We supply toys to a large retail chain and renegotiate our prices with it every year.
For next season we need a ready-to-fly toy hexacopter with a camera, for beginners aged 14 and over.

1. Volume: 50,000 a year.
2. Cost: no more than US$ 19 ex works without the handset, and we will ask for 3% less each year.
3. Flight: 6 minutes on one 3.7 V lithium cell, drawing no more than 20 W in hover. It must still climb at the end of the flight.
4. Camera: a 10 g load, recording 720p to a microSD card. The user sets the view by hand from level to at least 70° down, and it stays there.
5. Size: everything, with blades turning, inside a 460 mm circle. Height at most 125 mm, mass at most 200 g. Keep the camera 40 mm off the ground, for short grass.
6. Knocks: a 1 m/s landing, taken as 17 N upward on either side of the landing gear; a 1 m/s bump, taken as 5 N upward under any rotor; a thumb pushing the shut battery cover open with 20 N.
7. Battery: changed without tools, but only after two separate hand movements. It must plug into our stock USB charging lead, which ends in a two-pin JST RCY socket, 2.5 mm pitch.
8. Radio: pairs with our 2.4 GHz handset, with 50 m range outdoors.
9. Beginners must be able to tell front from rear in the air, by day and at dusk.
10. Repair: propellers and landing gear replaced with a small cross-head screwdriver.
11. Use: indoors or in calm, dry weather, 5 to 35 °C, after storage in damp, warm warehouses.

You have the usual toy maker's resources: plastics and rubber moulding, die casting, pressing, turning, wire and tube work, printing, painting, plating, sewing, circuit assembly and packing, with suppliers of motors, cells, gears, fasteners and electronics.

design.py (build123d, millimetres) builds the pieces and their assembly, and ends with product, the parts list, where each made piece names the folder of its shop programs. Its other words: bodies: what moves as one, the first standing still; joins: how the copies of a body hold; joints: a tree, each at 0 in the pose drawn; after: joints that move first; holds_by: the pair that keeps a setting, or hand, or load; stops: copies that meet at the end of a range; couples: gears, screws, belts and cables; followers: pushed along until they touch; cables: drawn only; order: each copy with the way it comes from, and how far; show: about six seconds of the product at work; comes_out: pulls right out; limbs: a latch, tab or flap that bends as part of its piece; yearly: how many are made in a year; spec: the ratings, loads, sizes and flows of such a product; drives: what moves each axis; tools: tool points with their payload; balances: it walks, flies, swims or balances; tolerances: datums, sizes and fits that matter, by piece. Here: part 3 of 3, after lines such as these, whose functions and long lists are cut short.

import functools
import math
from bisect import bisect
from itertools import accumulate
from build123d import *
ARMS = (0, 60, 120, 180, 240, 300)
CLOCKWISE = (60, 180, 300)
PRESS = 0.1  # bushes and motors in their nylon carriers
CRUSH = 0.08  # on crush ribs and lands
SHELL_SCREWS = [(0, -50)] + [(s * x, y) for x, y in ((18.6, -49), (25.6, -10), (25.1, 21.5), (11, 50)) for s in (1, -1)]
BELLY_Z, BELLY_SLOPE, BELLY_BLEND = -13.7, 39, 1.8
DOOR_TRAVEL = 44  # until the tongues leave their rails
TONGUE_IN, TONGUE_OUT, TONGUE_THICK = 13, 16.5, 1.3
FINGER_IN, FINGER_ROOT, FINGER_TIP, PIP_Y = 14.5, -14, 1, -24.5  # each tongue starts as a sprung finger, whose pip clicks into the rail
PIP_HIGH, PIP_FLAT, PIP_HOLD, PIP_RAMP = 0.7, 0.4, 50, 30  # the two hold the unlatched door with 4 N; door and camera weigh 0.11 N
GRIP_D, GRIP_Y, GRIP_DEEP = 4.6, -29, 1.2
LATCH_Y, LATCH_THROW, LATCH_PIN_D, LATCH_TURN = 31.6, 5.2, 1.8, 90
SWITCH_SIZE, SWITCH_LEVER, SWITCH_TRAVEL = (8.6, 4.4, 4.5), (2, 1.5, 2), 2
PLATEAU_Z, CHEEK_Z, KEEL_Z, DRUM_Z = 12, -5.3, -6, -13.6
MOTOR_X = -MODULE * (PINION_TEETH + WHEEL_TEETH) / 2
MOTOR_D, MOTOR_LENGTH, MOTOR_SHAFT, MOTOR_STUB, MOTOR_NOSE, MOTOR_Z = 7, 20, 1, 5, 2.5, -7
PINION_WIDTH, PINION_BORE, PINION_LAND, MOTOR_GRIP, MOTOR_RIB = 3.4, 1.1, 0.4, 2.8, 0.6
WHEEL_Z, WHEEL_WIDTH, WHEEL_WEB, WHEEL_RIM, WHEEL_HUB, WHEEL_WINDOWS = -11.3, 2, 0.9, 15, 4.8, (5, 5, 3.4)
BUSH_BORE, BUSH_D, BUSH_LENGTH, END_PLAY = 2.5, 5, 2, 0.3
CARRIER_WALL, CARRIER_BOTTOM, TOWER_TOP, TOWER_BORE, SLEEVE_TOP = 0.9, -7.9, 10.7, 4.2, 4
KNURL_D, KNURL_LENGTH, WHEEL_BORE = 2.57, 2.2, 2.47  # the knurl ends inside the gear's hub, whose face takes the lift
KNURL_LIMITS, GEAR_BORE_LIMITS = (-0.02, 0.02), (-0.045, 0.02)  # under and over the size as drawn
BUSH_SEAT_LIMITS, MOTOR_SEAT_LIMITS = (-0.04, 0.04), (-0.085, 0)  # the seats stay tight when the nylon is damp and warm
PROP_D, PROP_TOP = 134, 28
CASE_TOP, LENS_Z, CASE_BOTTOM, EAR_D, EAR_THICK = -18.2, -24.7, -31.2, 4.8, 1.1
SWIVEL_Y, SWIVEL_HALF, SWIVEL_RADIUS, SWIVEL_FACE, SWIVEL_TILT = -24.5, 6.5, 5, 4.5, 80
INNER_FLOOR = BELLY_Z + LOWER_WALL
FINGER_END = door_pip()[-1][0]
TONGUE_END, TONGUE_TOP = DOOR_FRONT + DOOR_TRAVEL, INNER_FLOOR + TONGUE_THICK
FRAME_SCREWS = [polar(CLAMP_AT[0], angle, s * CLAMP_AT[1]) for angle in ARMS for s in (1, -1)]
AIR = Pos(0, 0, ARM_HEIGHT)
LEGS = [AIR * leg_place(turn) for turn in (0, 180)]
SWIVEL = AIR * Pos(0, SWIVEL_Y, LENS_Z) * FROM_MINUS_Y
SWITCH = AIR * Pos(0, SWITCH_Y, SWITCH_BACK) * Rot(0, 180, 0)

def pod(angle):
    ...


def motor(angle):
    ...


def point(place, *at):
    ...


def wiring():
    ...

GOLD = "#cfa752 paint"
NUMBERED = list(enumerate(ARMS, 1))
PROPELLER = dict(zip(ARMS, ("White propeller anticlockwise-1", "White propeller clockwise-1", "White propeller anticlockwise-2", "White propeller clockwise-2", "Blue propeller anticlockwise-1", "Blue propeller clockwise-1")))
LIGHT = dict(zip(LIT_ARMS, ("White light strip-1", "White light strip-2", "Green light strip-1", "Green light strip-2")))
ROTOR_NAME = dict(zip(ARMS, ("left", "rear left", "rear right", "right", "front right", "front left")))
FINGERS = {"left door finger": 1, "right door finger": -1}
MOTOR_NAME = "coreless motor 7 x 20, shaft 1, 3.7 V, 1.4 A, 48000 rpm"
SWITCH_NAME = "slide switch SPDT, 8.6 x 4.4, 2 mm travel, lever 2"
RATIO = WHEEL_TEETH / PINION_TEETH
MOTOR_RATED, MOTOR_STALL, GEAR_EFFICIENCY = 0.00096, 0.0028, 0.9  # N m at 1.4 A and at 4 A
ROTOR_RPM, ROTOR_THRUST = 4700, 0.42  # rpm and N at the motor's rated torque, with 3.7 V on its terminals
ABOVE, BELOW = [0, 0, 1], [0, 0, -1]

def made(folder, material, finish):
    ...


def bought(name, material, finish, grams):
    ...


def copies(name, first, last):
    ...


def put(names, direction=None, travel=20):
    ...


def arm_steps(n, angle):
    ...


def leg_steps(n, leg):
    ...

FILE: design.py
def finger_limb(name, s):
    x0, x1 = sorted((s * (FINGER_IN - 0.1), s * (TONGUE_OUT + 0.1)))
    box = [[x0, FINGER_END - 0.1, INNER_FLOOR - PIP_HIGH - 0.1], [x1, FINGER_ROOT, TONGUE_TOP + 0.1]]
    return {"name": name, "of": "Battery door-1", "box": box, "at": point(AIR, (x0 + x1) / 2, FINGER_ROOT, INNER_FLOOR + TONGUE_THICK / 2), "axis": [-1, 0, 0], "range": [0, 4.5]}


def limits(at, d, band):
    return {"at": at, "d": round(d, 2), "size": list(band)}


def spin(degrees):
    return {f"{ROTOR_NAME[a]} rotor": -degrees if a in CLOCKWISE else degrees for a in ARMS}


product = {
    "name": "Toy hexacopter with camera",
    "yearly": 50000,
    "balances": True,
    "pieces": {
        "Upper shell": made("upper_shell", "ABS", GOLD),
        "Lower shell": made("lower_shell", "ABS", GOLD),
        "Battery door": made("battery_door", "ABS", GOLD),
        "Latch": made("latch", "ABS", GOLD),
        "Lower frame": made("lower_frame", "PC", "clear"),
        "Upper frame": made("upper_frame", "PC", "clear"),
        "Damper": made("damper", "silicone", "grey rubber"),
        "Flight board": made("flight_board", "FR4", "red plastic"),
        "White light strip": made("white_light_strip", "FR4", "white plastic"),
        "Green light strip": made("green_light_strip", "FR4", "white plastic"),
        "Arm tube": made("arm_tube", "aluminium 6063-T6", "aluminium"),
        "Motor carrier": made("motor_carrier", "PA6", "white plastic"),
        "Pinion": made("pinion", "PA6", "white plastic"),
        "Main gear": made("main_gear", "acetal (POM)", "white plastic"),
        "Rotor shaft": made("rotor_shaft", "stainless steel 304", "stainless steel"),
        "White propeller anticlockwise": made("propeller_anticlockwise", "PP", "white plastic"),
        "White propeller clockwise": made("propeller_clockwise", "PP", "white plastic"),
        "Blue propeller anticlockwise": made("propeller_anticlockwise", "PP", "#1470f0 plastic"),
        "Blue propeller clockwise": made("propeller_clockwise", "PP", "#1470f0 plastic"),
        "Pod top": made("pod_top", "ABS", GOLD),
        "Pod bottom": made("pod_bottom", "ABS", GOLD),
        "Leg strut": made("leg_strut", "aluminium 6063-T6", "aluminium"),
        "Skid tube": made("skid_tube", "aluminium 6063-T6", "aluminium"),
        "Skid tee": made("skid_tee", "ABS", GOLD),
        "Skid cap": made("skid_cap", "ABS", GOLD),
        "Skid sleeve": made("skid_sleeve", "foam", "black foam"),
        "Camera top": made("camera_top", "ABS", "white plastic"),
        "Camera bottom": made("camera_bottom", "ABS", "white plastic"),
        "Lens swivel": made("lens_swivel", "ABS", "white plastic"),
        "Motor can": bought(MOTOR_NAME, "steel, nickel plated", "nickel", 3.31),
        "Motor shaft": bought(MOTOR_NAME, "stainless steel", "steel", 0.18),
        "Bush": bought("sintered bronze bush 2.5 x 5 x 2", "sintered bronze, oil-soaked", "bronze", 0.19),
        "Battery": bought("lithium polymer pouch cell 802540, 3.7 V, 650 mAh, 25 C, with protection board and thermistor", "foil pouch, lithium polymer", "silver foil", 18.5),
        "Battery plug": bought("JST RCY plug, 2 pins", "PA66", "red plastic", 0.3),
        "Battery socket": bought("JST RCY socket, 2 pins", "PA66", "red plastic", 0.45),
        "Camera plug": bought("1.25 mm plug, 3 pins", "PA66", "white plastic", 0.05),
        "Camera socket": bought("1.25 mm socket, 3 pins", "PA66", "white plastic", 0.07),
        "Switch body": bought(SWITCH_NAME, "zinc steel", "zinc steel", 0.37),
        "Switch lever": bought(SWITCH_NAME, "pom", "black plastic", 0.03),
        "Nose lamp": bought("white LED, 3 mm, 20 mA", "epoxy", "clear", 0.1),
        "Recorder board": bought("720p camera recorder module with microSD socket, 3.7 V 0.2 A", "FR4", "green plastic", 3.4),
        "Lens module": bought("2 MP image sensor with M5.5 lens", "plastic and glass", "black plastic", 0.5),
        "Friction ring": {"bought": "ORING 3x1"},
        "Latch ring": {"bought": "ORING 3x1.5"},
        "Memory card": bought("microSD card 4 GB", "plastic", "black plastic", 0.25),
        "Latch screw": {**bought("washer-head tapping screw 1.4 x 4", "steel, zinc plated", "zinc steel", 0.11), "threads": [{"male": True, "d": 1.4, "pitch": -0.63, "from": [0, 0, 0], "to": [0, 0, -4]}]},
        **{name: {"bought": "TAPPING 1.4x5"} for name in ("Shell screw", "Frame screw", "Pod screw", "Camera screw", "Leg screw")},
        "Case screw": {"bought": "TAPPING 1.4x6"},
        "Neck screw": {"bought": "TAPPING 1.4x9"},
        "Mounting screw": {"bought": "TAPPING 1.4x12"},
        "Propeller screw": {"bought": "TAPPING 1.2x6.5"},
    },
    "bodies": {
        "frame": ["Lower shell-1"],
        **{f"{ROTOR_NAME[a]} rotor": [f"Rotor shaft-{n}", f"Main gear-{n}", PROPELLER[a], f"Propeller screw-{n}"] for n, a in NUMBERED},
        **{f"{ROTOR_NAME[a]} motor": [f"Motor shaft-{n}", f"Pinion-{n}"] for n, a in NUMBERED},
        "door": ["Battery door-1", "Camera top-1", "Camera bottom-1", "Recorder board-1", "Memory card-1", *copies("Case screw", 1, 2), *copies("Camera screw", 1, 4)],
        "swivel": ["Lens swivel-1", "Lens module-1", *copies("Friction ring", 1, 2)],
        "latch": ["Latch-1", "Latch ring-1", "Latch screw-1"],
        "switch": ["Switch lever-1"],
    },
    "joins": [
        *[[f"Bush-{k}", f"Motor carrier-{n}", "press"] for n, _ in NUMBERED for k in (2 * n - 1, 2 * n)],
        *[[f"{a}-{n}", f"{b}-{n}", "press"] for n, _ in NUMBERED for a, b in (("Arm tube", "Motor carrier"), ("Motor can", "Motor carrier"), ("Pinion", "Motor shaft"), ("Main gear", "Rotor shaft"))],
        *[[LIGHT[a], f"Arm tube-{n}", "glue"] for n, a in NUMBERED if a in LIGHT],
        *[[damper_name, holder, "snap"] for damper_name in copies("Damper", 1, 4) for holder in ("Upper frame-1", "Flight board-1")],
        *[[name, "Lower shell-1", "glue"] for name in ("Nose lamp-1", "Nose lamp-2", "Switch body-1", "Camera socket-1")],
        *[[f"{tube}-{n}", f"Skid tee-{n}", "press"] for n in (1, 2) for tube in ("Leg strut", "Skid tube")],
        ["Battery plug-1", "Battery socket-1", "press"],
        ["Camera plug-1", "Camera socket-1", "press"],
        ["Memory card-1", "Recorder board-1", "press"],
        ["Lens module-1", "Lens swivel-1", "glue"],
        *[[f"Skid cap-{k}", f"Skid tube-{(k + 1) // 2}", "glue"] for k in range(1, 5)],
        *[[name, "Lens swivel-1", "press"] for name in copies("Friction ring", 1, 2)],
        ["Latch ring-1", "Latch-1", "press"],
        *[[f"Skid sleeve-{k}", f"Skid tube-{(k + 1) // 2}", "press"] for k in range(1, 5)],
    ],
    "tolerances": {
        "Rotor shaft": {"features": [limits([0, 0, WHEEL_Z + KNURL_LENGTH / 2], KNURL_D, KNURL_LIMITS)]},
        "Main gear": {"features": [limits([0, 0, WHEEL_WIDTH / 2], WHEEL_BORE, GEAR_BORE_LIMITS)]},
        "Pinion": {"features": [limits([(MOTOR_SHAFT - CRUSH) / 2, 0, PINION_WIDTH / 2], MOTOR_SHAFT - CRUSH, GEAR_BORE_LIMITS)]},
        "Motor carrier": {"features": [
            *[limits([0, 0, z], BUSH_D - PRESS, BUSH_SEAT_LIMITS) for z in (CARRIER_BOTTOM + BUSH_LENGTH / 2, TOWER_TOP - BUSH_LENGTH / 2)],
            limits([MOTOR_X, 0, MOTOR_Z + MOTOR_GRIP / 2], MOTOR_D - PRESS, MOTOR_SEAT_LIMITS),
        ]},
    },

    "joints": [
        *[{"name": f"{ROTOR_NAME[a]} rotor", "type": "hinge", "on": "frame", "moves": f"{ROTOR_NAME[a]} rotor", "at": point(pod(a), 0, 0, 0), "axis": ABOVE} for a in ARMS],
        *[{"name": f"{ROTOR_NAME[a]} motor", "type": "hinge", "on": "frame", "moves": f"{ROTOR_NAME[a]} motor", "at": point(motor(a), 0, 0, 0), "axis": ABOVE} for a in ARMS],
        {"name": "latch", "type": "hinge", "on": "frame", "moves": "latch", "at": point(AIR, 0, LATCH_Y, INNER_FLOOR), "axis": ABOVE, "range": [0, LATCH_TURN], "holds_by": ["Latch ring-1", "Lower shell-1"]},
        {"name": "door", "type": "slide", "on": "frame", "moves": "door", "at": point(AIR, 0, 0, BELLY_Z), "axis": [0, -1, 0], "range": [0, DOOR_TRAVEL], "after": {"latch": LATCH_TURN}, "comes_out": True},
        {"name": "lens tilt", "type": "hinge", "on": "door", "moves": "swivel", "at": point(SWIVEL, 0, 0, 0), "axis": [1, 0, 0], "range": [0, SWIVEL_TILT], "holds_by": ["Friction ring-1", "Camera bottom-1"]},
        {"name": "switch", "type": "slide", "on": "frame", "moves": "switch", "at": point(SWITCH, 0, 0, SWITCH_SIZE[2]), "axis": [-1, 0, 0], "range": [0, SWITCH_TRAVEL]},
    ],
    "stops": [
        {"joint": "door", "at": 0, "between": ["Battery door-1", "Lower shell-1"]},
        {"joint": "latch", "at": 0, "between": ["Latch-1", "Battery door-1"]},
        {"joint": "latch", "at": LATCH_TURN, "between": ["Latch-1", "Lower shell-1"]},
        {"joint": "lens tilt", "at": 0, "between": ["Lens swivel-1", "Camera top-1"]},
        {"joint": "lens tilt", "at": SWIVEL_TILT, "between": ["Lens swivel-1", "Camera bottom-1"]},
        *[{"joint": "switch", "at": at, "between": ["Switch lever-1", "Switch body-1"]} for at in (0, SWITCH_TRAVEL)],
    ],
    "limbs": [finger_limb(name, s) for name, s in FINGERS.items()],
    "followers": [{"joint": name, "between": ["Battery door-1", "Lower shell-1"], "toward": -1} for name in FINGERS],
    "couples": [{"follows": f"{ROTOR_NAME[a]} motor", "drive": f"{ROTOR_NAME[a]} rotor", "ratio": -RATIO, "between": [f"Pinion-{n}", f"Main gear-{n}"]} for n, a in NUMBERED],
    "drives": [{"joint": f"{ROTOR_NAME[a]} rotor", "by": [f"Motor can-{n}", f"Motor shaft-{n}"], "rated": round(MOTOR_RATED * RATIO * GEAR_EFFICIENCY, 4), "peak": round(MOTOR_STALL * RATIO * GEAR_EFFICIENCY, 4), "speed": ROTOR_RPM * 6, "brake": False} for n, a in NUMBERED],
    "tools": [{"on": "Battery door-1", "at": point(AIR, 0, 0, CASE_TOP), "payload_kg": 0.01}],
    # Rail VBAT, 3.7 V: the cell (16 A at most), by its RCY plug and two 22 AWG leads to J1; 5.3 A in hover, 8.8 A at full throttle.
    # The cell's own board cuts it off when it is shorted, empty or hot
    # Rail 3V0, 40 mA: regulator U4 from VBAT, for controller U1, gyro U2 and radio U3 (aerial wire on J15).
    # Stop: the belly switch (two leads to J14) enables U4; when it is off, every gate is pulled low and the motors stop.
    # Six motors, 1.4 A each and 4 A stalled: low-side switches Q1 to Q6 (over 10 A with 3 V on the gate) with diodes D1 to D6, two leads through each tube, soldered to J2 to J7.
    # Shunt R17 and amplifier U5 give U1 the whole current: it ramps the motors up to keep it under 10 A, and stops them when a rotor is blocked.
    # Rail FUSED, 0.35 A: from VBAT through the resettable fuse F1, which holds 0.75 A.
    # Four light strips and two nose lamps, 0.15 A in all: FUSED and low-side switch Q7, two leads each to J8 to J11, J12 and J13.
    # Camera, 0.2 A: FUSED through the high-side switch Q8, trigger from U1 through R18, and minus on J16, by the belly socket and a three-wire lead; a ribbon to its sensor.
    "cables": list(wiring()),
    "order": [
        put("Lower shell-1"),
        put(["Switch body-1", "Switch lever-1"], ABOVE),
        put(["Camera socket-1", "Nose lamp-1", "Nose lamp-2"], ABOVE),
        {"group": "airframe", "steps": [
            put("Lower frame-1"),
            *[step for n, a in NUMBERED for step in (arm_steps(n, a), put(f"@arm {n}", ABOVE, 50))],
            {"group": "damped plate", "steps": [put("Upper frame-1"), put(copies("Damper", 1, 4), ABOVE)]},
            put("@damped plate", ABOVE, 40),
            put(copies("Frame screw", 1, len(FRAME_SCREWS)), ABOVE),
        ]},
        put("@airframe", ABOVE, 50),
        put(copies("Mounting screw", 1, 4), ABOVE),
        put("Flight board-1", ABOVE, 30),  # the dampers' tails are pulled up through it; then all leads are soldered from above
        *[step for n, leg in enumerate(LEGS, 1) for step in leg_steps(n, leg)],
        # The socket hangs out of the open bay on 40 mm of free lead. The cell is plugged in there, and the pair is tucked in ahead of it.
        {"group": "battery connector", "steps": [put("Battery socket-1"), put("Battery plug-1", [-1, 0, 0], 12)]},
        put("@battery connector", BELOW),
        put("Battery-1", BELOW),
        {"group": "camera", "steps": [
            put("Camera bottom-1"),
            {"group": "lens", "steps": [put("Lens swivel-1"), put("Lens module-1", [0, 1, 0], 15), put("Friction ring-1", [1, 0, 0], 5), put("Friction ring-2", [-1, 0, 0], 5)]},
            put("@lens", ABOVE),
            put("Recorder board-1", ABOVE),
            put("Camera top-1", ABOVE),
            put(copies("Case screw", 1, 2), BELOW),
            put("Memory card-1", [0, 1, 0]),
            put("Battery door-1", ABOVE),
            put(copies("Camera screw", 1, 4), BELOW),
        ]},
        put("@camera", [0, -1, 0], 100),
        put("Latch-1", BELOW, 12),
        put("Latch ring-1", ABOVE, 30),
        put("Latch screw-1", ABOVE, 30),
        put("Upper shell-1", ABOVE, 40),
        put(copies("Shell screw", 1, len(SHELL_SCREWS)), BELOW),
        put("Camera plug-1", BELOW, 10),
    ],
    "show": [
        {"move": {"lens tilt": 45}, "seconds": 1},
        {"move": {"switch": SWITCH_TRAVEL}, "light": True, "seconds": 0.4},
        {"move": spin(360), "seconds": 1.2, "steady": True},
        {"move": spin(2880), "seconds": 3.4, "steady": True},
    ],
    "spec": {
        "grams": 156, "size": [None, None, 115], "volts": 3.7, "watts": 20, "run_hours": 0.1,
        "loads": [  # full thrust; a landing at 1 m/s; a knock on a pod at 1 m/s; a thumb on the latched door
            {"on": PROPELLER[0], "newtons": ROTOR_THRUST, "way": ABOVE, "at": point(pod(0), 0, 0, PROP_TOP)},
            {"on": "Skid tube-1", "newtons": 17, "way": ABOVE, "at": point(LEGS[0], 0, 0, 0)},
            {"on": "Pod bottom-1", "newtons": 5, "way": ABOVE, "at": point(pod(0), 0, 0, DRUM_Z)},
            {"on": "Battery door-1", "newtons": 20, "way": [0, -1, 0], "at": point(AIR, 0, GRIP_Y, BELLY_Z)},
        ],
    },
}
